We run and hire out remote-controlled carriers, sprayers and mowers on farms and hillsides, and repair them ourselves. We need a bare rubber track chassis with a belt-driven, three-speed steering gearbox, to which we add engine, body and radio control.

1. Volume: 200 a year. Price aim: 6,500 US dollars each, without engine, body, receiver and actuators.
2. Payload: 1,000 kg, including engine and body. Chassis mass: 850 kg at most.
3. Mean ground pressure, fully laden: 20 kPa at most.
4. Size: at most 2,350 mm long, 1,750 mm wide and 1,000 mm high. Clearance between the tracks: at least 200 mm.
5. Level seats for our bodies, no more than 400 mm above the ground.
6. Our diesel gives up to 15 kW through four ISO 4183 B-section V-belts at 19 mm spacing. They turn the chassis input at 1,200 rpm with up to 120 N·m. We size the engine pulley to suit. A belt tightener on the engine is the main clutch.
7. Three forward speeds and one reverse, changed by hand at standstill: slowest 2.5 km/h or less, fastest at least 5.5 km/h, reverse at least 2 km/h.
8. It must run straight without steering commands, even when one track drags more than the other. It must turn about one stopped track with full payload on turf.
9. Our electric actuators work steering and parking brake. Each gives 350 N through a 10 mm clevis pin.
10. Parked, it must hold on a 20 degree slope with full payload, in any gear or none. The brake must come on by itself if its actuator loses power.
11. It works in mud, wet grass and stones. Our workshop has hand tools and a press, and must be able to change wearing parts there. Bearings and seals must be standard sizes. Track tension must be adjustable in the field with a spanner.

The designer's answer:

## What the ground and the engine ask

At the brief's limits the machine weighs 1,850 kg, or 18.1 kN. Three load cases follow.

- **Slipping track.** I allow 9.5 kN of pull per track, slightly more than half the weight. An 11-tooth sprocket on a 90 mm pitch has a 157.6 mm cord radius, so a half shaft sees 9.5 × 0.158 = 1.5 kN·m.
- **Bump.** If two rollers a side carry everything, each takes 18.1 / 4 = 4.5 kN.
- **Turn about one track.** With a turning friction of 0.5, the stopped track must hold 0.5 × 18.1 × 1.435 / (4 × 1.2) = 2.7 kN.

## Choosing the layout

| Choice | Taken | Alternative | Why it loses |
|---|---|---|---|
| Drive | One gearbox between the sprockets | Pump and two hydraulic motors | 1.5 kN·m at 160 bar needs 590 cm³ motors, and 55 l/min each at 5.5 km/h. Pump, cooler and hoses work against the price aim |
| Steering | A dog clutch and wet brake per track | Differential with side brakes | A dragging track slows while the other speeds up, so the machine wanders |
| Track width | 350 mm | 300 mm | 18.1 / (2 × 0.30 × 1.435) = 21 kPa; 350 mm gives 18 kPa |
| Rollers | Fixed, eight a side | Sprung bogies | More pivots to buy and repair, for about 6 km/h |
| Gear change | Sliding gears | Constant mesh with synchronisers | Gears are changed at standstill, so synchronisers earn nothing |

The gauge is 1,200 mm, which leaves 850 mm between the tracks for gearbox, pulley and parking brake.

## Getting from 1,200 rpm to walking pace

Two double gears slide on a six-spline input shaft. Their pairs are 17:55, 27:45 and 36:36; reverse runs 17:19:45. A 36:46 pair, then 20:58 and 15:45 on each side, complete the reduction. The totals are 36.0, 18.5 and 11.1, and 29.4 in reverse. At 0.99 m of track per sprocket turn this gives 2.0, 3.8 and 6.4 km/h, and 2.4 km/h in reverse.

Teeth that slide into mesh end in a 90 degree roof. A plunger between the two selectors lets only one leave neutral.

The last pair carries 1,500 / 0.09 = 16.7 kN on 36 mm of module 4 tooth, roughly 350 MPa at the root. That calls for case-hardened 16MnCr5; the flanks' pitting life is still to be worked out.

## Steering with 350 N

Each steering pinion is held in the centre gear's dogs by a spring. An actuator lifts a 120 mm lever, and a 20 mm crank pushes the pinion outward with six times the force, 2.1 kN. After 6.7 mm the track is free. At 7.5 mm the pinion squeezes a wet brake.

One small disc would not hold, so there are 13 rubbing faces. Less about 0.16 kN of spring force, they give 13 × 0.08 × 1.94 kN × 37 mm = 75 N·m. I count on 58 N·m after friction in lugs and splines. At the track that is 58 × 8.7 / 0.158 = 3.2 kN, against 2.7 kN needed. Both levers together are the service brake. Their 6.4 kN barely exceeds the 6.2 kN with which a 20 degree slope pulls the laden machine, so it hardly slows downhill. More discs are needed, unless the user drives laden only on gentler slopes, which I have yet to ask.

## Parking without power

The brake sits on the countershaft, behind the sliding gears, so it holds in any gear or none, but only through the steering dogs. A steering actuator that stays put without power can keep its track cut off. Whether the user's let go is not yet known; if not, they need couplings too. A 20 degree slope asks for 88 N·m at the mass limit, and I allow wet linings a friction of only 0.2. A 1.07 kN spring would then hold 53 N·m. So a 1.93 kN spring closes two shoes on a 110 mm drum: 1.93 × 158/70 × 2 × 0.2 × 55 mm = 96 N·m. Dry linings, at 0.35, give 168 N·m, or about 200 N·m with their long arc and the pivots' offset counted.

Wear slackens the spring. At 0.4 mm off each lining it is 1.8 mm longer and holds only 87 N·m wet, so the adjusting nut must bring it back to 72 mm before then.

A cam holds the shoes open to drive, and they turn it back when the actuator lets go. A 115 mm lever would need about 450 N. At 188 mm I estimate 275 N, over a stroke of 97 mm.

A sheet cover on two posts keeps thrown mud and rain off drum and shoes. It is open below, for the spring and the lever, and towards the gear case.

## Carrying the track's pull

The half shaft's 34 mm spline root sees 16 × 1.5 kN·m / (π × 34³) = 194 MPa in torsion, so it is quenched and tempered 42CrMo4. Bending by the overhung sprocket and fatigue at the spline roots must be added before release.

The final gear overhangs the inner bearing, which takes 17.7 × 415/382 = 19 kN from the teeth alone. A 6208 ball bearing has a static rating of about 19 kN and no margin. An NJ 208 E roller bearing fits the same space with over twice that. The outer 6208 locates the shaft.

A saddle behind each axle end leads the pull through the front cross tube, post and gusset into the beam. Going forward, the whole pull passes over the idler, 2 × 9.5 = 19 kN. Its M24 screw sees 19,000 / 299 mm² = 64 MPa at the 19.5 mm neck.

## Rollers that live in mud

Each roller has two 160 mm wheels on a live shaft in two 6305 bearings, so a bump shared by both wheels puts 2.3 kN on each bearing. Double-lip seals run on hardened collars, which are cheaper to replace than shafts. The wheels' backs guide the track's horns with 4 mm to each side.

Three 40 × 60 × 4 cross tubes carry the body. If the rear one takes half the payload, spread along it, it sees 4.9 kN × 1,120 / 8 / 10,700 mm³ = 64 MPa.

## Making 200 a year

| Pieces | Material | Process and what it asks |
|---|---|---|
| Beams, cross tubes, posts | S355 | Sawn hollow section |
| Gussets, saddles, steering and brake levers, brackets | S355 | Laser-cut plate, flat outlines |
| Clamp shells | S355 | Laser-cut, four bends |
| Brake cover | S355 | Laser-cut 2 mm sheet, two bends, face welded on |
| Roller hubs | S355 | Turned from tube, seats clear of the welds |
| Roller wheels | C45 | Forged, turned, tread hardened; 8,000 a year pay for dies |
| Gear case, lid, pans, covers, pulley, idlers | Cast iron | Sand-cast with draft, then machined |
| Sprockets | Ductile iron | Sand-cast with their teeth, hub machined |
| Gears, layshaft, reverse pin | 16MnCr5 | Turned, gears hobbed, case-hardened, ground |
| Half, input, roller shafts | 42CrMo4 | Turned, splined where needed |
| Brake drum | Cast iron | Turned from continuously cast bar |
| Gaskets | Oil-proof paper | Laser-cut |

The price aim settles the gear case: 200 a year pay for sand-casting patterns but not for die-casting tools. It also keeps most of the frame to sawn tube and laser-cut plate.

Tracks, bearings, seals, friction discs, linings, keys and standard screws are bought. The chassis carries no cables or hoses; the user's wiring ends at the actuators and the parking brake's coupling.

## Building and repairing it

1. Weld the frame. Saddles and clamp shells go on last, clamped to a dummy axle.
2. Fit rollers and idlers.
3. Build the gearbox from the bottom: final gears and axles, pans, layshaft, steering shaft, countershaft, input shaft, side covers, steering cover, lid, pulley, parking brake and sprockets.
4. Set it in its saddles, shim and bolt the rear stay, and close the clamps.
5. Draw the idlers in by up to 80 mm, lever the tracks on and tension them.

For service, the steering brakes come out with their side covers, except the first disc, which is bonded to its pinion. On the right, the parking brake's cover and front shoe come off first. Roller wheels come off after one nut each. A 36 mm spanner turns the track screw, once its lock nut is slack.

## Check against the brief

| Need | Verdict |
|---|---|
| Price | Not costed. Quotes for 200 a year, with coupling and slipping clutches, have to be set against 6,500 dollars. Mechanical drive, sand casting and laser-cut plate serve it |
| Payload 1,000 kg | To be tested: the rear cross tube sees 64 MPa with half the payload spread along it, 128 MPa with that at its middle. Bumps and welds have to be worked out |
| Mass 850 kg | To be weighed: first estimate 665 kg, sum of pieces about 755 kg, without oil, coupling and slipping clutches |
| 20 kPa | Met: 17 kPa at 755 kg, 18 kPa at the mass limit |
| Size | Met: 2,072 mm long, 2,122 with idlers fully out; 1,550 wide; 870 high (limits 2,350, 1,750 and 1,000) |
| Clearance 200 mm | Met: 225 mm under the drain plugs |
| Body seats | Met: 325 mm, 400 allowed |
| Belt input | Four B grooves met. 120 N·m missed: one jammed track cannot take it in first, second or reverse, see below |
| Speeds | Met: 2.0 (at most 2.5), 3.8 and 6.4 km/h (at least 5.5); reverse 2.4 km/h (at least 2) |
| Straight running | To be tested with worn slipping clutches: both pinions are locked to one gear, but a clutch that slips lets its track lag, and the machine turns towards it |
| Laden turn | To be tested: 3.2 kN against 2.7 kN |
| Actuators | 10 mm eyes met, but the parking brake's is 24.5 mm thick and needs a wide clevis and 97 mm of stroke; forces to be tested |
| 20 degree slope | To be tested with wet linings: 96 N·m at a friction of 0.2, against 88 N·m. Below a friction of about 0.18 a parked machine rolls away, and so it does at 0.2 once each lining has lost 0.4 mm, unless the spring is reset to 72 mm. If wet linings grip less than 0.2, spring or drum must grow |
| Brake on at power loss | Missed with a self-locking actuator, which would leave the brake off. A magnetic coupling that lets go without power must join actuator and lever, fed from the actuator's own supply so that both fail together; it adds a cable to the user's wiring. Its voltage and size, and how its halves meet again, have to be worked out. With an actuator that can be pushed back without power, to be tested with dry and worn cams. Steering actuators that stay put without power need couplings too, or a track can roll free of the brake |
| Workshop repair, standard bearings and seals | Bearings (6205, 6305, 6208, NJ 208) and seals (DIN 3760) met. Repair to be tested: brake linings and the first steering discs are bonded, so they are changed with their shoes and pinions |
| Tension by spanner | Met: 36 mm hexagon, 50 mm of take-up |
| Mud, wet grass and stones | To be tested: rollers, idlers and axles have double-lip seals, and the parking brake has a cover against thrown mud and rain. Splashes from below can still reach its linings |

In first gear, full engine torque could put 120 × 36 = 4.3 kN·m on one jammed track, far above 1.5 kN·m. Belts set to slip first would do so at 1,500 / 36 = 42 N·m, in every gear. Instead, each track's drive needs a slipping clutch set to 1.5 kN·m at the sprocket; its room, and its grip when worn, on a dragging track and on a parked machine, have to be worked out.

I accept the first of these; the other two stay open:

- The tracks cannot counter-rotate.
- If power fails on the move, dry linings stop the machine hard, with up to 14 kN at the tracks. Whether that tips it has to be worked out, once the user gives the body's centre of gravity.
- Output housings, sprockets, layshaft covers and pulleys have thick places that may hold small voids. The first castings are to be sectioned; voids at seats or threads mean changing the patterns.

The model that follows has neither the parking brake's coupling nor the two slipping clutches. I release it only when all three are in, with any steering couplings and further brake discs that prove necessary.

design.py (build123d, millimetres) builds the pieces and their assembly, and ends with product, the parts list, where each made piece names the folder of its shop programs. Its other words: bodies: what moves as one, the first standing still; joins: how the copies of a body hold; joints: a tree, each at 0 in the pose drawn; stops: copies that meet at the end of a range; loops: pins that close a linkage; couples: gears, screws, belts and cables; followers: pushed along until they touch; rolls: how it runs on the floor; springs: their two ends; order: each copy with the way it comes from, and how far; show: about six seconds of the product at work; along: threaded on before the wire is fixed; in_place: wound, tied or threaded where it sits; carries: the load of its use; yearly: how many are made in a year; spec: the ratings, loads, sizes and flows of such a product; tools: tool points with their payload; tolerances: datums, sizes and fits that matter, by piece. Part 1 of 4:

FILE: design.py
"""Rubber track chassis with a belt-driven, three-speed steering gearbox. x runs rearward from the sprockets; the pulley is on the left (-y)."""

import functools
import math

from build123d import *


SIDES = {"left": -1, "right": 1}
BOTH = (-1, 1)
DRAFT = 1.1
GASKET = 0.5
CENTRE_DEPTH = 3.5


# ---------------------------------------------------------------- layout arithmetic
def polar(radius, angle, start=(0, 0)):
    return start[0] + radius * math.cos(math.radians(angle)), start[1] + radius * math.sin(math.radians(angle))


def heading(a, b):
    return math.degrees(math.atan2(b[1] - a[1], b[0] - a[0])) % 360


def apex(a, to_a, b, to_b):
    """The point at these distances from a and b, left of the way from a to b."""
    base = math.dist(a, b)
    return polar(to_a, heading(a, b) + math.degrees(math.acos((base**2 + to_a**2 - to_b**2) / (2 * base * to_a))), a)


def circle_of(count, pcd, first=0, centre=(0, 0)):
    return [polar(pcd / 2, first + k * 360 / count, centre) for k in range(count)]


def meshed(phase, a, teeth_a, b, teeth_b):
    """The angle of a tooth of the gear at b, when its mate at a has one at phase."""
    line = heading(a, b)
    return (line + 180 + 180 / teeth_b - (phase - line) * teeth_a / teeth_b) % (360 / teeth_b)


def stepped(start, outside, bore=(), edge=0.5):
    """Half section (r, z) of a turned piece. outside and bore: (diameter, where it ends[, chamfer]) from start on. A step too low for a shoulder is a lead-in."""
    def run(rows, sign):
        points, z = [], start
        for k, (d, end, *own) in enumerate(rows):
            c = (own[0] if own else edge) * (d > 0)
            steps = [sign * (d - rows[n][0]) / 2 if 0 <= n < len(rows) else math.inf for n in (k - 1, k + 1)]
            first, last = [(0, 0) if step <= 0 else (c, c) if step > c + 0.45 else (step, max(step, 0.8)) for step in steps]
            points += [(d / 2 - sign * first[0], z), (d / 2, z + first[1]), (d / 2, end - last[1]), (d / 2 - sign * last[0], end)]
            z = end
        return list(dict.fromkeys((round(r, 6), z) for r, z in points))
    return run(outside, 1) + run(bore or [(0, outside[-1][1])], -1)[::-1]


def centred(profile, *ends):
    """A solid shaft's section with a 60 degree centre hole in its upper (1) or lower (-1) end."""
    (_, top), (_, foot), r = *profile[-2:], CENTRE_DEPTH * math.tan(math.pi / 6)
    return profile[:-2] + ([(r, top), (0, top - CENTRE_DEPTH)] if 1 in ends else [(0, top)]) + ([(0, foot + CENTRE_DEPTH), (r, foot)] if -1 in ends else [(0, foot)])


def sleeve(outer, inner, length, edge=0.5):
    return stepped(0, [(outer, length)], [(inner, length)], edge)


# ---------------------------------------------------------------- tracks
GAUGE = 1200
TRACK_W, TRACK_PITCH, LINKS = 350, 90, 50
LUG_H, CARCASS_OUT, CARCASS_IN = 28, 10, 12  # rubber outside and inside the cords
EDGE_IN, ROLLER_PATH_W, BEDDING = 2, 236, 0.8  # the wheels press into the rubber by BEDDING
LUG_ROWS = [(48, 66, 14, 26, 0), (104, 60, 14, LUG_H, 6), (148, 54, 14, LUG_H, 6), (174, 48, 38, 2, 6)]  # y, foot, crest, height, sweep
DRIVE_HOLE = (44, 38)
HORN_Y, HORN_H = 33, 30
SEAM = (4, 2)  # width and height of the mould seams across the belt's inner edges
BOW_FRONT, BOW_REAR = 350, 1100  # the stiff belt bows between its wheels; 10 mm more at the idler pull it straight
SPROCKET_TEETH, SPROCKET_W, TOOTH_H = 11, 30, 20
AXLE_Z = 345
CORD_R = SPROCKET_TEETH * TRACK_PITCH / (2 * math.pi)
SPROCKET_R = CORD_R - CARCASS_IN
WHEEL_D, IDLER_D = 160, 240
ROLLER_Z = LUG_H + CARCASS_OUT + CARCASS_IN + WHEEL_D / 2
ROLLER_X = [140 + 205 * k for k in range(8)]
CARRIER_X, CARRIER_Z = (403, 1075), AXLE_Z + SPROCKET_R - WHEEL_D / 2
IDLER_X, IDLER_Z = 1706, AXLE_Z + SPROCKET_R - IDLER_D / 2
ROLLERS = [(x, s * GAUGE / 2, z) for s in BOTH for x, z in [(x, ROLLER_Z) for x in ROLLER_X] + [(x, CARRIER_Z) for x in CARRIER_X]]
ODD_ROLLER = 3  # the one with the small cap

# ---------------------------------------------------------------- frame
BEAM, CROSS, HOUSING, SLIDE = (60, 140, 5, 8), (40, 60, 4, 6), (80, 80, 4.5, 7), (70, 70, 5, 8)
BEAM_X, BEAM_Z, BEAM_MITRE = (95, 1620), 125, 27
DECK = BEAM_Z + BEAM[1]
SPROCKET_SLOT = (80, 40)  # in the beam's top wall
MUD_PLATE, MUD_SLOPE = (49.9, 109), 39  # shuts the beam behind the sprocket and sheds its mud forward
BEAM_DRAINS, DRAIN_D = [((a + b) / 2, 0) for a, b in zip(ROLLER_X, ROLLER_X[1:])], 10
THIN, MEDIUM, PLATE, THICK = 6, 8, 12, 20
CROSS_X, CROSS_L = (382, 570), GAUGE + BEAM[0] - 2 * THIN
FRONT_X, POST_H, NOSE_CAP_H = 192, 100, 66
FRONT_Z = DECK + POST_H - CROSS[1] / 2
REAR_X, REAR_Z = 1428, DECK + CROSS[1] / 2
POST_LEAN = 29
GUIDE, GUIDE_X = (35, 30), (100, 1615)  # keeps the horns in line between the rollers
AXLE_TUBE_D, CLAMP_Y, CLAMP_W, CLAMP_H, CLAMP_GAP, CLAMP_BEND = 70, 335, 110, 188, 1, 8
CLAMP_BOLTS = [(a, b) for a in (-74, 74) for b in (-30, 30)]
ARM_Y = 38
SADDLE_Y, BELL_D = 517, 100  # saddles and gussets lead the tracks' pull from the axle ends into the beams
SADDLE_SLACK, STAY_SHIM = 1.5, 2  # saddles and shells are welded last, clamped to a dummy axle; the stay is shimmed to suit
SLIDE_Z = DECK + HOUSING[1] / 2
HOUSING_X, SLACK, TAKE_UP = (1310, 1480), 80, 50  # the idler comes in by SLACK to fit the track, and goes out by TAKE_UP to tension it and follow its wear
HOUSING_BORE = (71.5, 2.5)  # width and corner radius, sized to take off the tube's seam
YOKE_X, SLIDE_L, BRACKET_X, CHEEK_Y = HOUSING_X[1] + SLACK, 255, 1175, 50
CHEEK_PAD = (25, 120, -10, 65)  # from, to, bottom and top, from the yoke
BRACKET_FOOT = (-65, 8, 52)  # from, to, width: it spreads the screw's thrust to the beam's side walls, and ends short of the spanner
TENSION_PITCH, TENSION_HEX, TENSION_L, NUT_PLATE = 3, 36, 185, 25
TENSION_HEX_L, TENSION_THREAD = 24, 30  # from the bracket: where the hexagon ends and the thread begins
TENSION_SCREW = centred(stepped(-42, [(20, -18, 1.2), (17.5, -14), (20, 0), (42, TENSION_HEX_L, 0), (19.5, TENSION_THREAD), (24, TENSION_L, 2)]), 1)

# ---------------------------------------------------------------- rollers and idlers, from the track's middle plane
B6205, B6305, B6208 = (25, 33.6, 52, 15), (25, 44.5, 62, 17), (40, 53, 80, 18)  # bore, between the rings, outside, width
NJ208, NJ208_FLANGE = (40, 49.5, 80, 18), (54, 3.5)  # beside the final gears; the inner ring's flange: diameter, width
HUB_D, HUB_ID, HUB_Y, ROLLER_SEAT = 73, 55, 79, 54  # the seats stand well clear of the welds on the beam
WHEEL_BACK, WHEEL_FACE, COLLAR_D = 48, 108, 35  # the wheels' backs guide the horns with 4 mm to each side; the seals run on hardened collars
IDLER_HUB_D, IDLER_HUB_Y, IDLER_SEAT = 76, 45, 20
HUB_BORE, IDLER_BORE = 62, 61.985  # 62 J7 for outer rings that stand, 62 M7 for those that turn
HUB_FLOAT, AXLE_D = 0.25, 32  # between each outer ring and its shoulder, so that the nuts never clamp through the balls
NUT_END, CAP_END = 26, 21  # threaded ends, under a lock nut and under a cap nut
WASHER_T = 3  # washers carry the idler's nuts over the slots in the fork
ROLLER_HUB = stepped(-HUB_Y, [(HUB_D, HUB_Y)], [(HUB_BORE, HUB_FLOAT - ROLLER_SEAT), (HUB_ID, ROLLER_SEAT - HUB_FLOAT, 0), (HUB_BORE, HUB_Y)], 0.8)


def axle_profile(seat, face, inner_end, outer_end):
    return stepped(-face - inner_end, [(20, -face - 1, 1.2), (17.5, 2 - face), (25, -seat), (AXLE_D, seat), (25, face - 2), (17.5, face + 1), (20, face + outer_end, 1.2)])


ROLLER_SHAFT = centred(axle_profile(ROLLER_SEAT, WHEEL_FACE, NUT_END, CAP_END), *BOTH)
IDLER_AXLE = axle_profile(IDLER_SEAT, CHEEK_Y + PLATE, NUT_END + WASHER_T, NUT_END + WASHER_T)
IDLER_COLLAR = sleeve(COLLAR_D, 25.1, CHEEK_Y - IDLER_SEAT - B6305[3])
WHEEL_PARTING = 88
WHEEL_FORGING = [(0, 80), (21, 80, 2), (23, 85, 3), (69.5, 85, 5), (74, 46, 2), (81.5, 46, 2), (84.2, WHEEL_PARTING), (82, 110, 2), (75, 110, 2), (72.7, 91, 5), (30.3, 91, 5), (28, 110, 2), (0, 110)]
WHEEL_HUB = HUB_Y + 3
WHEEL_TURNED = stepped(WHEEL_BACK, [(WHEEL_D, WHEEL_FACE, 1)], [(46, WHEEL_HUB, 0), (25.1, WHEEL_FACE, 0)])
ROLLER_COLLAR = sleeve(COLLAR_D, 25.1, WHEEL_HUB - ROLLER_SEAT - B6305[3])
CAP_NUT, CAP_HEX = stepped(0, [(62, 6), (52, 12, 2), (47, 29, 3)]), (41, 12)
SMALL_CAP_NUT, SMALL_CAP_HEX = stepped(0, [(44, 6), (38, 12, 1.5), (34, 29, 2)]), (30, 12)
CAP_THREAD, CAP_DRILLED = 23.5, 26.5
IDLER_CASTING = [(0, -48), (40, -48, 2), (41, -5, 5), (107, -5, 5), (108, -21, 2), (122.5, -21, 2), (123, 0), (122.5, 21, 2), (108, 21, 2), (107, 5, 5), (41, 5, 5), (40, 48, 2), (0, 48)]
IDLER_TURNED = stepped(-IDLER_HUB_Y, [(IDLER_HUB_D, -18), (IDLER_D, 18, 2), (IDLER_HUB_D, IDLER_HUB_Y)],
                       [(IDLER_BORE, HUB_FLOAT - IDLER_SEAT), (HUB_ID, IDLER_SEAT - HUB_FLOAT, 0), (IDLER_BORE, IDLER_HUB_Y)], 0.8)

# ---------------------------------------------------------------- gear train, (x, z) from the sprocket axis
MODULE, FINAL_MODULE, REDUCTION_SHIFT, FINAL_SHIFT, BACKLASH = 3, 4, 0.4, 0.3, 0.2
POINT_DEPTH, POINT_LAND = 3.3, 0.3  # teeth that slide into mesh end in a 90 degree roof
FIRST, SECOND, THIRD, REVERSE_TEETH, CENTRE_TEETH = (17, 55), (27, 45), (36, 36), 19, 46
REDUCTION, FINAL = (20, 58), (15, 45)
OUTPUT = (0, 0)
LAY = polar(FINAL_MODULE * sum(FINAL) / 2, 53)
STEER = polar(MODULE * sum(REDUCTION) / 2, 73, LAY)
COUNTER = polar(MODULE * (THIRD[1] + CENTRE_TEETH) / 2, 14, STEER)
INPUT = polar(MODULE * sum(FIRST) / 2, 26, COUNTER)
REVERSE = apex(INPUT, MODULE * (FIRST[0] + REVERSE_TEETH) / 2, COUNTER, MODULE * (SECOND[1] + REVERSE_TEETH) / 2)
LAY_PHASE = meshed(0, STEER, REDUCTION[0], LAY, REDUCTION[1])
OUTPUT_PHASE = meshed(LAY_PHASE, LAY, FINAL[0], OUTPUT, FINAL[1])
COUNTER_PHASE = meshed(0, STEER, CENTRE_TEETH, COUNTER, THIRD[1])
INPUT_PHASE = meshed(COUNTER_PHASE, COUNTER, THIRD[1], INPUT, THIRD[0])
SECOND_PHASE = meshed(INPUT_PHASE, INPUT, SECOND[0], COUNTER, SECOND[1])
REVERSE_PHASE = meshed(SECOND_PHASE, COUNTER, SECOND[1], REVERSE, REVERSE_TEETH)
LOW_PHASE = meshed(REVERSE_PHASE, REVERSE, REVERSE_TEETH, INPUT, FIRST[0])
FIRST_PHASE = meshed(LOW_PHASE, INPUT, FIRST[0], COUNTER, FIRST[1])
GEAR_SPLINE, LAY_SPLINE, AXLE_SPLINE, DISC_SPLINE = (26, 30, 8), (43, 48, 12), (34, 39, 10), (54, 60, 12)  # six straight splines: minor, major, groove
SPLINE_FIT, SPLINE_PLAY, SPLINE_TIP_ROOM = 0.04, 0.1, 0.45  # on the minor diameter, between the flanks, over the tips
FACE, SHIFT = 18, 20
FIRST_Y, SECOND_Y, REVERSE_Y = -33, 92, -105  # middles of the countershaft's gears
LOW_FORK_Y, HIGH_FORK_Y = -69, 36.5  # in neutral
SEAT_Y, PAD_Y = 129, 150  # inner faces of the bearings and of the side covers
FACE_Y, END_FLOAT = PAD_Y - GASKET, 0.2  # machined side faces of the case; room between each bearing and its cover


def tip(teeth, module=MODULE, shift=0):
    return module * (teeth + 2 + 2 * shift)


def gear_disc(teeth, spline=GEAR_SPLINE, width=FACE, shift=0):
    return stepped(0, [(tip(teeth, MODULE, shift), width, 1)], [(spline[0] + SPLINE_FIT, width, 1)])


SEAT_D, SEAT_END = 25.015, SEAT_Y + B6205[3]  # 25 k6 under inner rings that turn
INPUT_SHAFT = centred(stepped(-SEAT_END, [(SEAT_D, -SEAT_Y), (30, SEAT_Y), (SEAT_D, SEAT_END + 1), (25, 247), (16, 252), (20, 275, 1.8)]), 1)
COUNTERSHAFT = centred(stepped(-SEAT_END, [(SEAT_D, -SEAT_Y), (30, SEAT_Y), (SEAT_D, SEAT_END + 1), (25, 206), (17.5, 210), (20, 237, 1.2)]), 1)
LAYSHAFT_D = 27.97  # the needles' raceway
LAYSHAFT = centred(stepped(-146, [(LAYSHAFT_D, 146, 1)]), *BOTH)
LOW_SLIDER = stepped(0, [(tip(FIRST[0]), 18, 1), (43, 20.5, 0), (36, 29.5), (43, 32, 0), (tip(FIRST[0]), 50, 1)], [(GEAR_SPLINE[0] + SPLINE_FIT, 50, 1)])
HIGH_SLIDER = stepped(0, [(tip(SECOND[0]), 18, 1), (56, 40), (42, 49), (56, 52), (tip(THIRD[0]), 70, 1)], [(GEAR_SPLINE[0] + SPLINE_FIT, 70, 1)])  # the long neck lets the hob run out
NEEDLE_CAGE, IDLER_WASHER_Y, CLIP_Y, REVERSE_BOSS_Y = (26, 20, 17), (93.8, 114.2), 92.5, 120  # the reverse idler runs on needles between two hardened washers
REVERSE_IDLER = stepped(0, [(tip(REVERSE_TEETH), FACE, 1)], [(NEEDLE_CAGE[0], FACE)])
REVERSE_PIN = stepped(88, [(15.95, CLIP_Y - 0.05, 0.3), (12, IDLER_WASHER_Y[0]), (19.97, IDLER_WASHER_Y[1] + 2, 0), (25.04, FACE_Y), (27.5, FACE_Y + 4)])

# Steering: each pinion first leaves the centre gear's dogs, then squeezes a wet multi-disc brake in the large side cover
DOGS, DOG_ANGLE, DOG_RING, DOG_TOP, CLUTCH_TRAVEL = 3, 52, (42, 54), 16, 7.5
COLLAR_Y, REDUCTION_Y, PINION_BUSH_Y, PINION_END = (88, 96), (31, 57), (22, 68), 131
DISCS, DISC_D, DISC_T, STEEL_T, LUG_W, LUG_ANGLES = 7, 86, 2.5, 1.5, 20, (60, 180, 300)  # 13 faces at friction 0.08: 58 N m at the pinion from 350 N at the lever
DISC_GROOVES, DISC_CORNER, LUG_SLOT = (COLLAR_Y[1] + 4, PINION_END + 4), 3, LUG_W + 0.4  # the grooves run 2 mm into the collar, where they lead oil to the discs
OIL_FILM = 0.05
DISC_PITCH = DISC_T + STEEL_T + 2 * OIL_FILM
DISC_Y = [COLLAR_Y[1] + CLUTCH_TRAVEL + k * DISC_PITCH for k in range(DISCS)]  # with the brake on; the first disc is bonded to the pinion's collar and travels with it
SNAP_RING, SNAP_Y = (91.5, 2, 6), DISC_Y[0] + 1.1  # groove, wire and gap of the ring that keeps the plates' lugs in their slots, with 0.09 mm of running clearance at each face
PACK_END, SPRING_Y, THRUST_W, BACKING_T = DISC_Y[-1] + DISC_PITCH, (103, 142), 4, 4
STEER_SEAT = SPRING_Y[1] + THRUST_W + BACKING_T
STEERING_SHAFT = centred(stepped(-STEER_SEAT - B6305[3], [(25, BACKING_T - STEER_SEAT), (34.93, -9), (36.04, 9), (40, 13), (34.93, STEER_SEAT - BACKING_T), (25, STEER_SEAT + B6305[3])]), *BOTH)
CENTRE_GEAR = stepped(-DOG_TOP, [(DOG_RING[1], -9, 0), (tip(CENTRE_TEETH), 9, 1), (DOG_RING[1], DOG_TOP, 0)], [(DOG_RING[0], -9, 0), (36, 9), (DOG_RING[0], DOG_TOP, 0)])
STEERING_PINION = stepped(9.3, [(DOG_RING[1], DOG_TOP, 0), (tip(REDUCTION[0], MODULE, REDUCTION_SHIFT), REDUCTION_Y[1], 1), (50, COLLAR_Y[0]), (DISC_D - 1, COLLAR_Y[1]), (DISC_SPLINE[1], PINION_END, 1)],
                          [(DOG_RING[0], DOG_TOP, 0), (39, SPRING_Y[0]), (45.5, PINION_END)])
CLUTCH_SPRING = dict(wire=3.5, outer=44, active_coils=4, free_length=60, fitted_length=SPRING_Y[1] - SPRING_Y[0])

REDUCTION_PINION = stepped(REDUCTION_Y[0], [(48, REDUCTION_Y[1]), (52, 84, 0), (tip(FINAL[0], FINAL_MODULE, FINAL_SHIFT), 124, 1)], [(34, 124)])
REDUCTION_GEAR = gear_disc(REDUCTION[1], LAY_SPLINE, REDUCTION_Y[1] - REDUCTION_Y[0], -REDUCTION_SHIFT)
FINAL_GEAR = stepped(82, [(60, 86), (tip(FINAL[1], FINAL_MODULE, -FINAL_SHIFT), 122, 1), (52, 128)], [(AXLE_SPLINE[0] + SPLINE_FIT, 121, 1), (40.5, 128)])
COUNTER_SPACERS = {"Short spacer": (15, (-SEAT_Y, -24)), "Reverse spacer": (54, (-96,)), "Long spacer": (74, (9,)), "End spacer": (28, (101,))}  # length, where each begins
SPACER_D = (33.5, 30.3)
LAY_CAGE, CAGE_SPACER = (34, 28, 17), (33, 28.3, 41)  # each reduction pinion runs on three needle cages, two of them under its teeth
CAGE_SPACER_Y = REDUCTION_Y[0] + 0.5 + LAY_CAGE[2]
LAY_CAGE_Y = [CAGE_SPACER_Y + way for way in (-LAY_CAGE[2], CAGE_SPACER[2], CAGE_SPACER[2] + LAY_CAGE[2])]
LAY_SPACER_L = 2 * REDUCTION_Y[0] - 0.6
LAY_SPACER, AXLE_SPACER = sleeve(51.96, 28, LAY_SPACER_L), (45, 31, 163)  # the lay spacer carries the layshaft's middle in the keel's web

# ---------------------------------------------------------------- axles, z from the middle of the machine
HALF_SHAFT = stepped(58, [(30, 82, 1), (39, 127), (40.02, 146, 0.4), (48, 170, 1), (50, 510, 0.4), (40.02, 547.5, 0.4), (38.97, 614)])
FINAL_INNER = stepped(0, [NJ208_FLANGE, (NJ208[1], NJ208[3])], [(NJ208[0], NJ208[3])], 0.3)
FINAL_OUTER = stepped(0, [NJ208[2:]], [(NJ208_FLANGE[0] + 0.4, NJ208_FLANGE[1]), (NJ208[1] + 0.04, NJ208[3])], 0.3)  # with its rollers and cage
AXLE_SLEEVE = sleeve(50, 40, 20)  # the outer seal's hardened land
NIPPLE_Y, BELL_NECK = 480, 84
HALF_SHAFT_SPLINES = [(76, 121.5), (565, 620)]
AXLE_TUBE = stepped(175, [(68.08, 230, 0.8), (AXLE_TUBE_D, 410, 0), (68.08, 465, 0.8)], [(54, 465, 0)])
AXLE_BELL = stepped(410, [(BELL_NECK, 490, 2), (BELL_D, 545, 2)], [(68, 470), (62, 510), (80, 528, 0), (83.5, 530.65), (80, 534, 0), (80, 545)])
OUTPUT_FLANGE, OUTPUT_PCD = (52, 13, 14), 112  # radius, ear radius, thickness
OUTPUT_SPIGOT = 3.4  # the roller bearing's outer ring floats by 0.6 mm between this and its inner ring's flange
OUTPUT_HOUSING = stepped(-OUTPUT_SPIGOT, [(79.93, 0), (150, 80, 0)], [(70, 4), (62, 13), (56, 24), (68, 80)])
SPROCKET_CASTING = [(0, -55), (36, -55, 2), (38, -8, 6), (124, -8, 4), (126, -SPROCKET_W / 2), (135, -SPROCKET_W / 2), (135, SPROCKET_W / 2), (126, SPROCKET_W / 2), (124, 8, 4), (41, 8, 5), (40, 19, 2), (0, 19)]
SPROCKET_HUB, SPROCKET_PILOT = (-52, 16), -34
SPROCKET_TURNED = stepped(SPROCKET_HUB[0], [(340, SPROCKET_HUB[1], 0)], [(AXLE_SPLINE[1], SPROCKET_PILOT, 1), (AXLE_SPLINE[0] + SPLINE_FIT, SPROCKET_HUB[1], 0)])
SPROCKET_WINDOWS = (5, 166, 50)  # count, circle, diameter
PULLER_HOLES = circle_of(*SPROCKET_WINDOWS[:2], 36)

# ---------------------------------------------------------------- gear case, outlines (x, z, corner radius) from the sprocket axis
CASE_TOP, CASE_Y, ROOM_Y, KEEL_Y, LOBE_Y, WALL = 326, 138, 130, 72, 146, 8
FRONT_PAD_X, REAR_PAD_X, PAN_Z, DRAIN_PLUG = 17, 400, -56, (-54, -12)
LEVEL_PLUG, PLUG_RING = (345, 208), 1.5  # on the right side, high enough for the steering brakes and all countershaft gears to dip
CASE_BOX = [(22, 50, 14), (103, 50, 20), (290, 174, 40), (360, 183, 30), (396, 226, 30), (396, 328, 14), (22, 328, 14)]
CASE_ROOM = [(31, 58, 9), (100, 58, 12), (287, 183, 49), (356, 191.5, 21), (387, 229, 21), (387, 345, 9), (31, 345, 9)]  # the cored walls stand 6 mm or more off the gears
KEEL = [(33, 206, 12), (-34, 139, 26), (-34, 62, 40), (-46, -44, 30), (78, -44, 30), (334, 200, 12)]
KEEL_ROOM = [(37, 198, 6), (-25.5, 135.5, 18), (-25.5, 61, 48), (-36.5, -35.5, 22), (74.5, -35.5, 22), (326, 204, 6)]
KEEL_RECESS = [(-31, -35.5, 20), (63, -35.5, 28), (92, 3, 12), (92, 112, 6), (-15, 112, 32)]  # keel and lobe share one wall here
KEEL_WEB = [(-45, 45, 5), (40, 45, 20), (115, -25, 5), (205, 55, 5), (-5, 180, 5), (-45, 150, 5)]  # on the middle plane, open below for the oil
WEB_BOSS, WEB_BOSS_Y, WEB_BORE = 72, 15, 52
LOBE = [(-107, -55, 0), (107, -55, 0), (107, 148, 12), (26, 148, 20), (-107, 56, 99)]
LOBE_ROOM = [(-100.5, -75, 6), (100.5, -75, 6), (100.5, 140, 6), (27, 140, 12), (-100.5, 52, 93)]
LID_X = (8, 422)
TOP_FLANGE = [(LID_X[0], 304, 5), (LID_X[1], 304, 5), (LID_X[1], 332, 4), (LID_X[0], 332, 4)]
PAN_L, PAN_W, PAN_H, PAN_DEPTH, PAN_Y = 244, 80, 16, 53, 108
PAN_BOLTS = [(x, y) for x in (-111, 111) for y in (-24, 24)]
LOBE_RIBS = (8, 48)
TOOLING_HOLES = [(410, -105), (410, 105)], [(-110, -58), (-110, 58)]  # outside the gasket lands: in the top flange and in lugs beside the pans
TOOLING_HOLE = [(0, -24), (3, -24), (3, -8.6), (9, -5), (9, 0), (0, 0)]
WINDOW, WINDOW_Z = (46, 80, 9), 248
COVER_FLANGE, COVER_PCD = (36, 10, 8), 80
LOCK_FLANGE, LOCK_PCD, LOCK_BORE, LOCK_SPIGOT = (56, 11, 8), 116, 96, 50
SMALL_COVERS = [(LAY, 45), (COUNTER, 90), (INPUT, 53)]  # shaft, angle of the first bolt
CASE_BORES = [(OUTPUT, 80), (LAY, 52), (STEER, LOCK_BORE), (COUNTER, 52), (INPUT, 52)]
COVER_BOLTS = [p for at, first in SMALL_COVERS for p in circle_of(3, COVER_PCD, first, at)] + circle_of(5, LOCK_PCD, 36, STEER)
OUTPUT_BOLTS = circle_of(4, OUTPUT_PCD, 45)
STAY_BOLTS = [(y, z) for y in (-35, 35) for z in (250, 282)]
FRONT_BOLTS = [(y, z) for y in (-113, 113) for z in (210, 282)]
LID_BOLT_X = (26, 130, 230, 388)
LID_BOLTS = [(x, y) for x in LID_BOLT_X for y in (-139, 139)] + [(x, y) for x in (20, 408) for y in (-50, 50)]
LID_DOWELS, FRONT_DOWELS, DOWEL_DEPTH = [(78, -139), (290, 139)], [(-113, 246), (113, 246)], 10  # ISO 2338 6 x 16
COVER_DOME = [(31, 0), (30, 17, 4), (0, 17)]
BEARING_COVER = stepped(END_FLOAT - 6, [(51.96, 0), (110, 20, 0)], [(44, 6), (0, 20)])
COVER_PILOT = 58
INPUT_COVER = stepped(END_FLOAT - 6, [(51.96, 0), (110, COVER_FLANGE[2], 0), (COVER_PILOT, 20, 0)], [(47, 11), (36, 20, 0)])  # also seals the countershaft and centres the brake plate
LAYSHAFT_COVER = stepped(-25.7, [(51.96, 0), (110, 20, 0)], [(28, -3.5), (0, 20)])
LOCK_COVER = stepped(-LOCK_SPIGOT, [(LOCK_BORE - 0.04, SNAP_Y - 1.1 - PAD_Y, 0.3), (SNAP_RING[0], SNAP_Y + 1.1 - PAD_Y), (LOCK_BORE - 0.04, 0, 0.3), (150, 40, 0)],
                     [(DISC_D + 1, PACK_END - PAD_Y), (B6305[2], STEER_SEAT + B6305[3] + END_FLOAT - PAD_Y), (54, 20), (0, 40)])

# ---------------------------------------------------------------- pulley, ISO 4183 section B
PULLEY_Y, PULLEY_D, PULLEY_HUB_L, PULLEY_PARTING = 168, 248, 86, 70
GROOVES, GROOVE_PITCH, GROOVE_W, GROOVE_DEPTH, GROOVE_ANGLE = 4, 19, 16.4, 14.5, 38
GROOVE_Z = [14.5 + GROOVE_PITCH * k for k in range(GROOVES)]
GROOVE_FLOOR = GROOVE_W - 2 * GROOVE_DEPTH * math.tan(math.radians(GROOVE_ANGLE / 2))
PULLEY_CASTING = [(0, -3), (24, -3, 2), (26, 66, 6), (99, 66, 6), (101, -1, 2), (126.5, -1, 2), (128, PULLEY_PARTING), (127.5, 90, 2), (85, 90, 2), (83, 75, 3), (29, 75, 3), (24, 89, 2), (0, 89)]
PULLEY_TURNED = [(12.5, 0), (60, 0), (60, 2), (123, 2), (PULLEY_D / 2, 3),
                 *[(PULLEY_D / 2 - deep, z + w / 2) for z in GROOVE_Z for deep, w in ((0, -GROOVE_W), (GROOVE_DEPTH, -GROOVE_FLOOR), (GROOVE_DEPTH, GROOVE_FLOOR), (0, GROOVE_W))],
                 (PULLEY_D / 2, 82), (123, 83), (104, 83), (104, PULLEY_HUB_L), (12.5, PULLEY_HUB_L)]
KEY, KEY_Y, KEY_SEAT, KEY_TOP = (56, 8, 7), 215, 8.5, 15.8  # DIN 6885 A

# ---------------------------------------------------------------- parking brake on the countershaft's right end, (rearward, up) from its axis
BRAKE_Y, SHOE_T, SHOE_FLOAT = PAD_Y + COVER_FLANGE[2] + PLATE, 24.5, 0.35  # from the brake plate's outer face
SHOE_PLATE = 25  # shoes and lever are faced from this, so that they swing freely under their shoulder screws
SHOE_Y = BRAKE_Y + SHOE_FLOAT + SHOE_T / 2
BRAKE_PLATE = [(-42, 84, 12), (-50, -28, 15), (-30, -62, 15), (-30, -160, 12), (64, -160, 12), (64, -122, 12), (30, -108, 10), (30, -62, 15), (50, -28, 15), (42, 84, 12)]
BRAKE_SCREWS = circle_of(3, COVER_PCD, SMALL_COVERS[1][1])
DRUM_D, DRUM_HUB, DRUM_KEY, DRUM_KEY_Y = 110, (PULLEY_Y, 208), (32, 8, 7), 187
BRAKE_DRUM = stepped(DRUM_HUB[0], [(44, 171), (DRUM_D, 195, 1), (44, DRUM_HUB[1])], [(25, DRUM_HUB[1])])
LINING_T, LINING_W, LINING_ANGLE = 5, 20, 104
SHOE_PIVOT, SHOE_TAIL, PIVOT_D = (28, 70), (15, 33, -134), 16  # the tail: inner face, outer face, end
TIE_Z, TIE_HOLE, CAM_Z, CAM, CLEVIS_D = -88, 14, -120, (22, 40, 6), 10  # the cam is steep enough for the shoes to turn it back when it is dry
BRAKE_SPRING = dict(wire=5.5, outer=27.5, active_coils=9, free_length=92.5, fitted_length=72)  # 1.93 kN, sized for wet linings
BRAKE_ANGLE, BRAKE_KNEE, BRAKE_ARM, BRAKE_ARM_ANGLE, BRAKE_ARM_W, STOP_HEAD = 30, 40, 175, -12, 16, 16  # the arm passes over the front cross tube when the gearbox goes in
STOP_REACH = (BRAKE_ARM_W + STOP_HEAD) / 2
BRAKE_PIVOTS = [(-SHOE_PIVOT[0], SHOE_PIVOT[1]), SHOE_PIVOT, (0, CAM_Z)]
BRAKE_STOPS = [(-STOP_REACH, CAM_Z - 27), polar(STOP_REACH, BRAKE_ANGLE + BRAKE_ARM_ANGLE + 90, polar(35, BRAKE_ANGLE + BRAKE_ARM_ANGLE, polar(BRAKE_KNEE, BRAKE_ANGLE - 90, (0, CAM_Z))))]
COVER_POSTS, POST_D, POST_L = [(0, 72), (0, -68)], 14, 70  # they stand between the shoes
BRAKE_COVER = (88, -100, -70, 92)  # half width, foot of the face, foot of the walls, top
COVER_SHEET, COVER_DEPTH = 2, (56, 90)  # the walls end short of the lock cover; the roof reaches in over the brake plate

# ---------------------------------------------------------------- controls
# A steering lever is pulled up; its crank pushes the pinion's collar outward through a cam follower, with six times the force.
STEERING_LEVER_L, CRANK_R, CRANK_X, FREE_PLAY = 120, 20, 43.5, 1
FOLLOWER_D, FOLLOWER_W, FOLLOWER_STUD, FOLLOWER_SHANK = 22, 12, 23, 11  # KR 22
SPINDLE_Y, SPINDLE_Z = COLLAR_Y[0] - FREE_PLAY - FOLLOWER_D / 2, STEER[1] + CRANK_R
STEER_ANGLE = math.degrees(math.asin((FREE_PLAY + CLUTCH_TRAVEL) / CRANK_R))
SPINDLE_D, SPINDLE_BOSS_H, FRONT_BOSS_H, SLEEVE_D = 20, 31, 16.4, 30
BOSS_X = FRONT_PAD_X - GASKET - SPINDLE_BOSS_H
HUB_X, HUB_L, HUB_OD, HUB_PIN, PIN_D, O_RING_X = -42, 24, 32, 8, 6, -6
SPINDLE_PINS = (CRANK_X + THICK / 2, HUB_X + HUB_PIN)
SPINDLE = centred(stepped(HUB_X, [(SPINDLE_D - 0.06, O_RING_X - 1.4), (16.6, O_RING_X + 1.4), (SPINDLE_D - 0.06, CRANK_X + THICK)], edge=0.3), 1)
SPINDLE_SLEEVE = stepped(0, [(28, 27), (SLEEVE_D + 0.05, 57.8), (36, 61.1)], [(SPINDLE_D, 61.1, 1)])  # z runs forward, from beside the crank
LEVER_STOPS = [(s * (SPINDLE_Y + STOP_HEAD), 264) for s in BOTH]  # high enough to leave each lever 10 degrees more as its discs wear
LID_Z, LID_T = CASE_TOP + GASKET, 10
HOOD_X, HOOD_Y, HOOD_TOP = (252, 396), 113, 378
TOWER_X, PIVOT_Z, TOWER_TOP, REAR_FLANGE_Z = (220, 352), 440, 448, 428
RAIL_X, RAIL_Z, FINGER = (280, 324), 356, 83
SHIFT_ANGLE = math.degrees(math.asin(SHIFT / FINGER))
DETENTS, DETENT_TOP, DIMPLE, BALL_Z = [(270, -26), (334, -54)], 396, 7, 368.63
DIMPLE_ANGLE = 120  # with 40 N on the ball, a gear lever moves at about 70 N
DIMPLE_DEPTH = DIMPLE / 2 / math.tan(math.radians(DIMPLE_ANGLE / 2))
DETENT_SPRING = dict(wire=1.1, outer=7.6, active_coils=7, free_length=19.7, fitted_length=14.6)
INTERLOCK = (302, -20)
FILLER, TOWER_PLUG = (72, 62, 368), (212, -56, 368)
FILLER_D, FILLER_THREAD = 40, 14  # the neck is cored out under its thread
BLOCK, BLOCK_SIZE = (104, -79), (40, 34, 24)  # the block beside the inspection plate is cored out from below
PLINTH_X, PLINTH_Y, PLINTH_R = (178, 290), 100, 50  # round the front tower, cored out from below
HATCH, HATCH_Z, HATCH_SIZE, HATCH_D = (107, -7), 350, (60, 80, 4), 40
HATCH_BOLTS = [(HATCH[0] + u, HATCH[1] + v) for u in (-21, 21) for v in (-31, 31)]
REAR_TOWER = [(23, 370), (26.5, 370), (27.04, 371), (27.04, 382), (30, 382), (30, 386), (26, 386), (23.5, 401), (23.5, 406), (27, 406), (27, 418), (41, 418), (42, 419), (42, REAR_FLANGE_Z), (17, REAR_FLANGE_Z)]
REAR_CAP, REAR_CAP_PCD = stepped(0, [(84, 6, 1), (48, 26, 6)], [(32.4, 20), (29, 26, 0)]), 68
FRONT_CAP_BOLTS = [(0, -24), (0, 24)]
LEVER_BALL = [(7, -13), (9.33, -13), (10.58, 12, -16), (10.58, 20, 1.6), (14, 20), (14, 24), (12, 26), (10, 26, 1.6), (10, 31, 1.6), (12.5, 31), (12.5, 36), (10.5, 38), (7, 38)]
GEAR_LEVER = [(0, -FINGER - 5), (4.9, -FINGER - 5), (4.9, -FINGER + 5, -7), (4.9, -60), (7, -56), (7, 84), (6, 85), (0, 85)]
INTERLOCK_POST = stepped(348, [(15.8, 369), (16.04, 382, 0), (22, 387)])
NOTCH, PLUNGER_L = 2.5, 22.2  # the plunger leaves room for one selector only to be out of neutral
PLUNGER, PLUNGER_X = stepped(0, [(7.95, PLUNGER_L, 2.8)]), RAIL_X[0] + 12 - NOTCH + 0.2
RAIL = stepped(-HOOD_Y - 3, [(11.96, HOOD_Y - 9), (12.03, HOOD_Y + 3)], edge=0)


# ---------------------------------------------------------------- features
def outline(points):
    """A face through (u, v[, r]): r > 0 rounds that corner, r < 0 reaches it by an arc that turns left."""
    at, edges, ends = [Vector(p[0], p[1]) for p in points], [], []
    for k, p in enumerate(points):
        r = p[2] if len(p) > 2 else 0
        back, on = (at[k - 1] - at[k]).normalized(), (at[(k + 1) % len(at)] - at[k]).normalized()
        half = math.radians(back.get_angle(on)) / 2
        cut = r / math.tan(half) if r > 0 else 0
        ends.append((at[k] + back * cut, at[k] + (back + on).normalized() * (r / math.sin(half) - r) if r > 0 else None, at[k] + on * cut, r))
    for k, (first, middle, last, r) in enumerate(ends):
        before = ends[k - 1][2]
        chord = first - before
        if r < 0:
            rise = -r - math.sqrt(r * r - chord.length**2 / 4)
            edges.append(Edge.make_three_point_arc(before, (before + first) / 2 + Vector(chord.Y, -chord.X).normalized() * rise, first))
        else:
            edges.append(Edge.make_line(before, first))
        if r > 0:
            edges.append(Edge.make_three_point_arc(first, middle, last))
    face = Face(Wire(edges))
    return face if face.normal_at().Z > 0 else -face


def panel(u0, u1, v0, v1, r=0):
    return [(u0, v0, r), (u1, v0, r), (u1, v1, r), (u0, v1, r)]


def turned(profile, mode=Mode.ADD):
    corners = [p for k, p in enumerate(profile) if p[0] or profile[k - 1][0] or profile[(k + 1) % len(profile)][0]]
    revolve(Plane.XZ * outline(corners), Axis.Z, mode=mode)


def pad(points, height, plane=Plane.XY, mode=Mode.ADD):
    extrude(plane * outline(points), height, dir=plane.z_dir, mode=mode)


def drafted(shape, height, plane=Plane.XY, edge=0, draft=DRAFT, mode=Mode.ADD):
    """A cast pad that narrows away from its plane, with its far edge rounded."""
    face = outline(shape) if isinstance(shape, list) else shape
    solid = Solid.extrude_taper(face, (0, 0, height), draft)
    if edge:
        solid = solid.fillet(edge, solid.faces().sort_by(Axis.Z)[-1].edges())
    add(plane * solid, mode=mode)


def bosses(points, d, height, plane=Plane.XY, draft=2, mode=Mode.ADD):
    add([plane * Pos(*p) * Solid.make_cone(d / 2, d / 2 - height * math.tan(math.radians(draft)), height) for p in points], mode=mode)


def holes(points, d, depth, plane=Plane.XY):
    """Holes from the plane, against its normal."""
    add([plane * Pos(*p, -depth) * Solid.make_cylinder(d / 2, depth) for p in points], mode=Mode.SUBTRACT)


def tapped(points, d, pitch, depth, plane):
    holes(points, d, depth, plane)
    holes(points, d - pitch, depth + 2 * pitch, plane)


def reamed(points, d, depth, plane):
    holes(points, d, depth, plane)
    holes(points, d - 0.3, depth + 1, plane)


def countersunk(points, d, depth, plane):
    add([plane * Pos(*p, -depth) * Solid.make_cone(d / 2 - depth, d / 2, depth) for p in points], mode=Mode.SUBTRACT)


def eared(radius, ear, count, pcd, first=0):
    """A round flange with an ear at each bolt."""
    flank, points = math.radians(25), []
    reach = pcd / 2 + ear / math.sin(flank)
    foot = math.degrees(math.asin(reach * math.sin(flank) / radius) - flank)
    for a in [first + k * 360 / count for k in range(count)]:
        points += [(*polar(radius, a - foot), -radius), (*polar(reach, a), ear), polar(radius, a + foot)]
    return outline(points)


def cut_teeth(teeth, start, end, module=MODULE, shift=0):
    """Involute gaps of 20 degrees round a blank, with a tooth on +X."""
    pitch_r, pressure = module * teeth / 2, math.radians(20)
    base, root, top = pitch_r * math.cos(pressure), pitch_r - module * (1.25 - shift), tip(teeth, module, shift) / 2 + 0.1
    involute = lambda angle: math.tan(angle) - angle
    thick = module * (math.pi / 2 + 2 * shift * math.tan(pressure)) - BACKLASH
    half = lambda r: math.degrees(thick / (2 * pitch_r) + involute(pressure) - involute(math.acos(min(base / r, 1))))
    low, edges = max(base, root), []
    for k in range(teeth):
        middle, following = k * 360 / teeth, (k + 1) * 360 / teeth
        for s in BOTH:
            edges.append(Edge.make_three_point_arc(*[polar(r, middle + s * half(r)) for r in (low, 0.6 * low + 0.4 * top, top)]))
            if low > root:
                edges.append(Edge.make_line(polar(root, middle + s * half(low)), polar(low, middle + s * half(low))))
        edges.append(Edge.make_line(polar(top, middle - half(top)), polar(top, middle + half(top))))
        edges.append(Edge.make_line(polar(root, middle + half(low)), polar(root, following - half(low))))
    extrude(Pos(0, 0, start) * Face(Wire.make_circle(top + 2), [Wire.combine(edges)[0]]), end - start, dir=(0, 0, 1), mode=Mode.SUBTRACT)


def pointing(teeth):
    """Where the point of the cutter runs beside the tooth on +X: from, to, and how far to each side."""
    return MODULE * (teeth / 2 - 1), tip(teeth) / 2 + 1, POINT_DEPTH + POINT_LAND / 2


def point_teeth(teeth, end):
    start, stop, aside = pointing(teeth)
    with BuildSketch(mode=Mode.PRIVATE) as sweep:
        SlotCenterToCenter(stop - start, 2 * POINT_DEPTH)
    cut, inward = Solid.extrude_taper(sweep.face(), (0, 0, POINT_DEPTH - 0.1), 45), downward(end) if end else Plane.XY
    for s in BOTH:
        add([inward * Rot(0, 0, k * 360 / teeth) * Pos((start + stop) / 2, s * aside) * cut for k in range(teeth)], mode=Mode.SUBTRACT)


def spline_bore(spline, turn=0):
    """The broached hole for a six-spline shaft that has a groove at this angle."""
    minor, major, groove = spline
    with BuildSketch(mode=Mode.PRIVATE) as hole:
        Circle(major / 2 + SPLINE_TIP_ROOM)
        with PolarLocations(major / 2, 6, turn):
            Rectangle(major / 2, groove - SPLINE_PLAY, mode=Mode.SUBTRACT)
        Circle((minor + SPLINE_FIT) / 2)
    return hole.face()


def broach(spline, start, end, turn=0):
    extrude(Pos(0, 0, start) * spline_bore(spline, turn), end - start, dir=(0, 0, 1), mode=Mode.SUBTRACT)


def groove_floor(spline):
    return math.sqrt(spline[0] ** 2 - spline[2] ** 2) / 2


def slot_along(width, floor, start, end, angle=0, corner=None):
    plane = Plane((*polar(floor, angle), (start + end) / 2), x_dir=(0, 0, 1), z_dir=(*polar(1, angle), 0))
    with BuildSketch(plane, mode=Mode.PRIVATE) as slot:
        if corner:
            RectangleRounded(end - start + width, width, corner)
        else:
            SlotCenterToCenter(end - start, width)
    extrude(slot.sketch, 20, mode=Mode.SUBTRACT)


def key_span(key, middle):
    return middle - (key[0] - key[1]) / 2, middle + (key[0] - key[1]) / 2


def cut_splines(spline, start, end, corner=None):
    for k in range(6):
        slot_along(spline[2], groove_floor(spline), start, end, 60 * k, corner)


def dog_gaps(first, radius=45):
    gap = 360 / DOGS - DOG_ANGLE
    return [[polar(5, a), polar(10, a - gap / 2), polar(radius, a - gap / 2), polar(radius, a), polar(radius, a + gap / 2), polar(10, a + gap / 2)] for a in range(first, first + 360, 360 // DOGS)]


def cut_dogs(first, floor, top):
    for gap in dog_gaps(first):
        pad(gap, abs(top - floor), Plane.XY.offset(floor) if top > floor else downward(floor), Mode.SUBTRACT)


def turning(profile):
    with BuildPart() as piece:
        turned(profile)
    return piece.part


def plate(points, thickness, *drilled):
    with BuildPart() as piece:
        pad(points, thickness)
        for places, d in drilled:
            holes(places, d, thickness, Plane.XY.offset(thickness))
    return piece.part


def tube(section, length):
    width, height, wall, radius = section
    with BuildPart() as piece:
        with BuildSketch():
            RectangleRounded(width, height, radius)
            RectangleRounded(width - 2 * wall, height - 2 * wall, radius - wall, mode=Mode.SUBTRACT)
        extrude(amount=length)
    return piece.part


def tube_cap(width, height):
    return plate(panel(-width / 2, width / 2, -height / 2, height / 2, 6), THIN)


def downward(z):
    return Plane((0, 0, z), x_dir=(1, 0, 0), z_dir=(0, 0, -1))


def forward(x):
    return Plane((x, 0, 0), x_dir=(0, -1, 0), z_dir=(-1, 0, 0))


# ---------------------------------------------------------------- track
def cord_arcs():
    """The cords' path from the top of the sprocket forward and round: (centre, radius, from angle, to angle). Straight runs join them."""
    roller_r, arcs = WHEEL_D / 2 + CARCASS_IN, []
    for a, ra, b, rb, bow, start in (((0, AXLE_Z), CORD_R, (ROLLER_X[0], ROLLER_Z), roller_r, BOW_FRONT, 90),
                                     ((ROLLER_X[-1], ROLLER_Z), roller_r, (IDLER_X, IDLER_Z), IDLER_D / 2 + CARCASS_IN, BOW_REAR, 270)):
        centre = apex(a, bow - ra, b, bow - rb)
        arcs += [(a, ra, start, heading(centre, a)), (centre, bow, heading(centre, a), heading(centre, b)), (b, rb, heading(centre, b), start + 180)]
    return arcs


def track_loop(offset):
    arcs = [Edge.make_three_point_arc(*[polar(r + offset, t, c) for t in (a, (a + b) / 2, b)]) for c, r, a, b in cord_arcs()]
    return Wire([*arcs[:3], Edge.make_line(arcs[2] @ 1, arcs[3] @ 0), *arcs[3:], Edge.make_line(arcs[5] @ 1, arcs[0] @ 0)])


def link_places(part):
    """A place on the cords for each link, z outward; part 0 is at the drive holes, 0.5 at the cores."""
    loop = track_loop(0)
    first = math.radians((OUTPUT_PHASE - 90) % (360 / SPROCKET_TEETH)) * CORD_R / loop.length
    spots = [(loop @ u, loop % u) for u in [(first + (k + part) / LINKS) % 1 for k in range(LINKS)]]
    return [Plane((p.X, 0, p.Y), x_dir=(t.X, 0, t.Y), z_dir=(t.Y, 0, -t.X)).location for p, t in spots]

def make_track():
    rows = [(-y, *rest) for y, *rest in LUG_ROWS[::-1]] + LUG_ROWS
    lug = Solid.make_loft([Wire.make_polygon([(sweep - foot / 2, y, 4), (sweep + foot / 2, y, 4), (sweep + crest / 2, y, CARCASS_OUT + high), (sweep - crest / 2, y, CARCASS_OUT + high)])
                           for y, foot, crest, high, sweep in rows], ruled=True)
    horn = Solid.make_loft([Pos(0, 0, -6) * outline(panel(-20, 20, -12, 12)).outer_wire(), Pos(0, 0, -CARCASS_IN - HORN_H) * outline(panel(-8, 8, -6, 6)).outer_wire()], ruled=True)
    with BuildPart() as track:
        extrude(Plane.XZ * Face(track_loop(CARCASS_OUT), [track_loop(-EDGE_IN)]), TRACK_W / 2, both=True)
        extrude(Plane.XZ * Face(track_loop(0), [track_loop(-CARCASS_IN - BEDDING)]), ROLLER_PATH_W / 2, both=True)
        add([core * lug for core in link_places(0.5)] + [core * Pos(0, s * HORN_Y) * horn for core in link_places(0.5) for s in BOTH])
        with Locations(link_places(0)):
            Box(SEAM[0], TRACK_W - 4, 2 * (EDGE_IN + SEAM[1]))
            Box(*DRIVE_HOLE, 90, mode=Mode.SUBTRACT)
    return track.part


# ---------------------------------------------------------------- frame
def make_side_beam():
    front, rear = BEAM_X
    with BuildPart() as beam:
        add(Plane.YZ.offset(front) * Pos(0, BEAM[1] / 2) * tube(BEAM, rear - front))
        side = Plane.XZ.offset(-BEAM[0] / 2)
        pad([(rear, 0), (rear, BEAM[1]), (rear - BEAM[1] * math.tan(math.radians(BEAM_MITRE)), BEAM[1])], BEAM[0], side, Mode.SUBTRACT)
        with BuildSketch(side):
            with Locations([(x, ROLLER_Z - BEAM_Z - 10) for x in ROLLER_X]):
                SlotCenterToCenter(20, HUB_D + 0.2, rotation=90)
        extrude(amount=BEAM[0], mode=Mode.SUBTRACT)
        pad(panel(front - 20, front + SPROCKET_SLOT[0], -SPROCKET_SLOT[1] / 2, SPROCKET_SLOT[1] / 2, 10), 10, Plane.XY.offset(BEAM[1] - 8), Mode.SUBTRACT)
        holes(BEAM_DRAINS, DRAIN_D, BEAM[2], downward(0))
    return beam.part


def make_nose_cap():
    return tube_cap(BEAM[0], NOSE_CAP_H)


def make_mud_plate():
    return tube_cap(*MUD_PLATE)


def make_tail_cap():
    return tube_cap(BEAM[0], 154)


def make_tube_cap():
    return tube_cap(*CROSS[:2])


def make_cross_tube():
    return tube(CROSS, CROSS_L)


def make_front_cross_tube():
    return tube(CROSS, GAUGE - CROSS[1])


def make_rear_cross_tube():
    return tube(CROSS, GAUGE - HOUSING[0])


def make_front_post():
    return tube(CROSS, POST_H)


def make_guide_bar():
    length = GUIDE_X[1] - GUIDE_X[0]
    return plate([(0, 0), (GUIDE[1], -GUIDE[1]), (length - GUIDE[1], -GUIDE[1]), (length, 0)], GUIDE[0])


def make_carrier_post():
    foot = DECK - CARRIER_Z
    shape = [(POST_LEAN - 30, foot), (POST_LEAN + 35, foot), (POST_LEAN + 35, foot + 70, 20), (48, -8, 2), (-48, -8, 2), (-48, -44, 15), (POST_LEAN - 30, foot + 72, 10)]
    return plate(shape, THICK, ([(0, 0)], HUB_D + 0.2))


def clamp_line(offset):
    """One face of the clamp shell, (height over the axle, along): a flat and two flanks that touch the axle tube, and two flanges."""
    reach, foot = AXLE_TUBE_D / 2 + offset, CLAMP_GAP / 2 + offset
    half = [(foot, CLAMP_H / 2, 0), (foot, reach * math.sqrt(2) - foot, CLAMP_BEND + THIN - offset), (reach, reach * (math.sqrt(2) - 1), CLAMP_BEND + offset)]
    return half + [(u, -v, r) for u, v, r in half[::-1]]


def make_clamp_shell():
    with BuildPart() as shell:
        pad([(v, u, r) for u, v, r in clamp_line(0) + clamp_line(THIN)[::-1]], CLAMP_W, Plane.XZ.offset(-CLAMP_W / 2))
        holes(CLAMP_BOLTS, 13, 20, Plane.XY.offset(20))
    return shell.part


def make_axle_arm():
    back, knee, _ = clamp_line(THIN)[2]
    rear, middle = FRONT_X - CROSS[0] / 2, FRONT_Z - AXLE_Z
    return plate([(back - 22, knee + 22), (back, knee), (back, -knee), (back - 22, -knee - 22), (back - 10, -knee - 34, 3), (rear, middle - 24), (rear, middle + 24), (back - 10, knee + 34, 3)], PLATE)


def make_axle_saddle():
    """A half-round seat behind the axle bell, forked over the front cross tube."""
    front, low, high = FRONT_X - CROSS[0] / 2 - SADDLE_SLACK, FRONT_Z - AXLE_Z - CROSS[1] / 2 - SADDLE_SLACK, FRONT_Z - AXLE_Z + CROSS[1] / 2
    end = front + 33
    shape = [(0, -68, 3), (60, -68, 30), (end, low - 12, 3), (end, low), (front, low, 5), (front, high, 5), (end, high), (end, high + 12, 3), (40, 68, 30), (0, 68, 3)]
    return plate(shape, THICK, ([(0, 0)], BELL_D + 0.2))


def make_post_gusset():
    front, rear, under, top = FRONT_X - CROSS[0] / 2, FRONT_X + CROSS[0] / 2, FRONT_Z - CROSS[1] / 2, DECK + POST_H
    return plate([(100, 180, 8), (270, 180, 8), (270, DECK - 10, 8), (rear, DECK - 3, 8), (rear, under), (front, under, 5), (front, top), (front - 22, top, 8), (100, DECK - 3, 8)], PLATE)


def make_gearbox_stay():
    foot = DECK + CROSS[1] - AXLE_Z - 50
    return plate([(-70, foot, 4), (70, foot, 4), (54, 300, 12), (-54, 300, 12)], PLATE, (STAY_BOLTS, 13.5))


def make_stay_shim():
    return plate(panel(-52, 52, 236, 296, 6), STAY_SHIM, (STAY_BOLTS, 13.5))


def make_tension_housing():
    (width, radius), length = HOUSING_BORE, HOUSING_X[1] - HOUSING_X[0]
    with BuildPart() as housing:
        add(tube(HOUSING, length))
        pad(panel(-width / 2, width / 2, -width / 2, width / 2, radius), length, mode=Mode.SUBTRACT)
    return housing.part


def make_housing_band():
    inner, outer = HOUSING[0] / 2 + 0.1, HOUSING[0] / 2 + 10
    return plate([(-outer, -36), (-inner, -36), (-inner, inner, 7), (inner, inner, 7), (inner, -36), (outer, -36), (outer, outer, 10), (-outer, outer, 10)], PLATE)


def make_tension_bracket():
    foot = DECK + PLATE - SLIDE_Z
    return plate([(-24, foot), (24, foot), (32, 0, 20), (32, 44, 8), (-32, 44, 8), (-32, 0, 20)], THICK, ([(0, 0)], 20.4))


def make_bracket_foot():
    start, end, width = BRACKET_FOOT
    return plate(panel(start, end, -width / 2, width / 2, 6), PLATE)


def make_slide_tube():
    return tube(SLIDE, SLIDE_L)


def make_nut_plate():
    return plate(panel(-33, 33, -33, 33, 8), NUT_PLATE, ([(0, 0)], 24))


def make_yoke():
    return plate(panel(-CHEEK_Y, CHEEK_Y, -37, 85, 2), THICK)


def make_fork_cheek():
    x, z = IDLER_X - YOKE_X, IDLER_Z - SLIDE_Z
    return plate([(0, -30, 3), (110, -30, 20), (x + 34, z - 34, 20), (x + 34, z - 12.7, 3), (x - 12.5, z - 12.7, 12.5), (x - 12.5, z + 12.7, 12.5), (x + 34, z + 12.7, 3), (x + 34, z + 36, 12), (60, z + 36, 30), (0, 85, 3)], PLATE)


def make_cheek_pad():
    return plate(panel(*CHEEK_PAD, 5), THIN)


def make_tension_screw():
    with BuildPart() as screw:
        with BuildSketch(Plane.XY.offset(-50)):
            RegularPolygon(TENSION_HEX / 2, 6, major_radius=False)
        extrude(amount=TENSION_L + 60)
        turned(TENSION_SCREW, Mode.INTERSECT)
    return screw.part


# ---------------------------------------------------------------- rollers, idlers, sprockets, axles
def machined(blank, profile):
    with BuildPart() as piece:
        add(blank)
        turned(profile, Mode.INTERSECT)
    return piece.part


def make_roller_hub():
    return turning(ROLLER_HUB)


def make_roller_shaft():
    return turning(ROLLER_SHAFT)


def make_roller_collar():
    return turning(ROLLER_COLLAR)


def make_roller_wheel():
    return machined(turning(WHEEL_FORGING), WHEEL_TURNED)


def cap_nut(profile, flats, shoulder):
    with BuildPart() as nut:
        turned(profile)
        with BuildSketch(Plane.XY.offset(shoulder)):
            Circle(40)
            RegularPolygon(flats / 2, 6, major_radius=False, mode=Mode.SUBTRACT)
        extrude(amount=30, mode=Mode.SUBTRACT)
        tapped([(0, 0)], 20, 1.5, CAP_THREAD, downward(0))
    return nut.part


def make_cap_nut():
    return cap_nut(CAP_NUT, *CAP_HEX)


def make_small_cap_nut():
    return cap_nut(SMALL_CAP_NUT, *SMALL_CAP_HEX)


def make_idler():
    return machined(turning(IDLER_CASTING), IDLER_TURNED)


def make_idler_axle():
    return turning(IDLER_AXLE)


def make_idler_collar():
    return turning(IDLER_COLLAR)
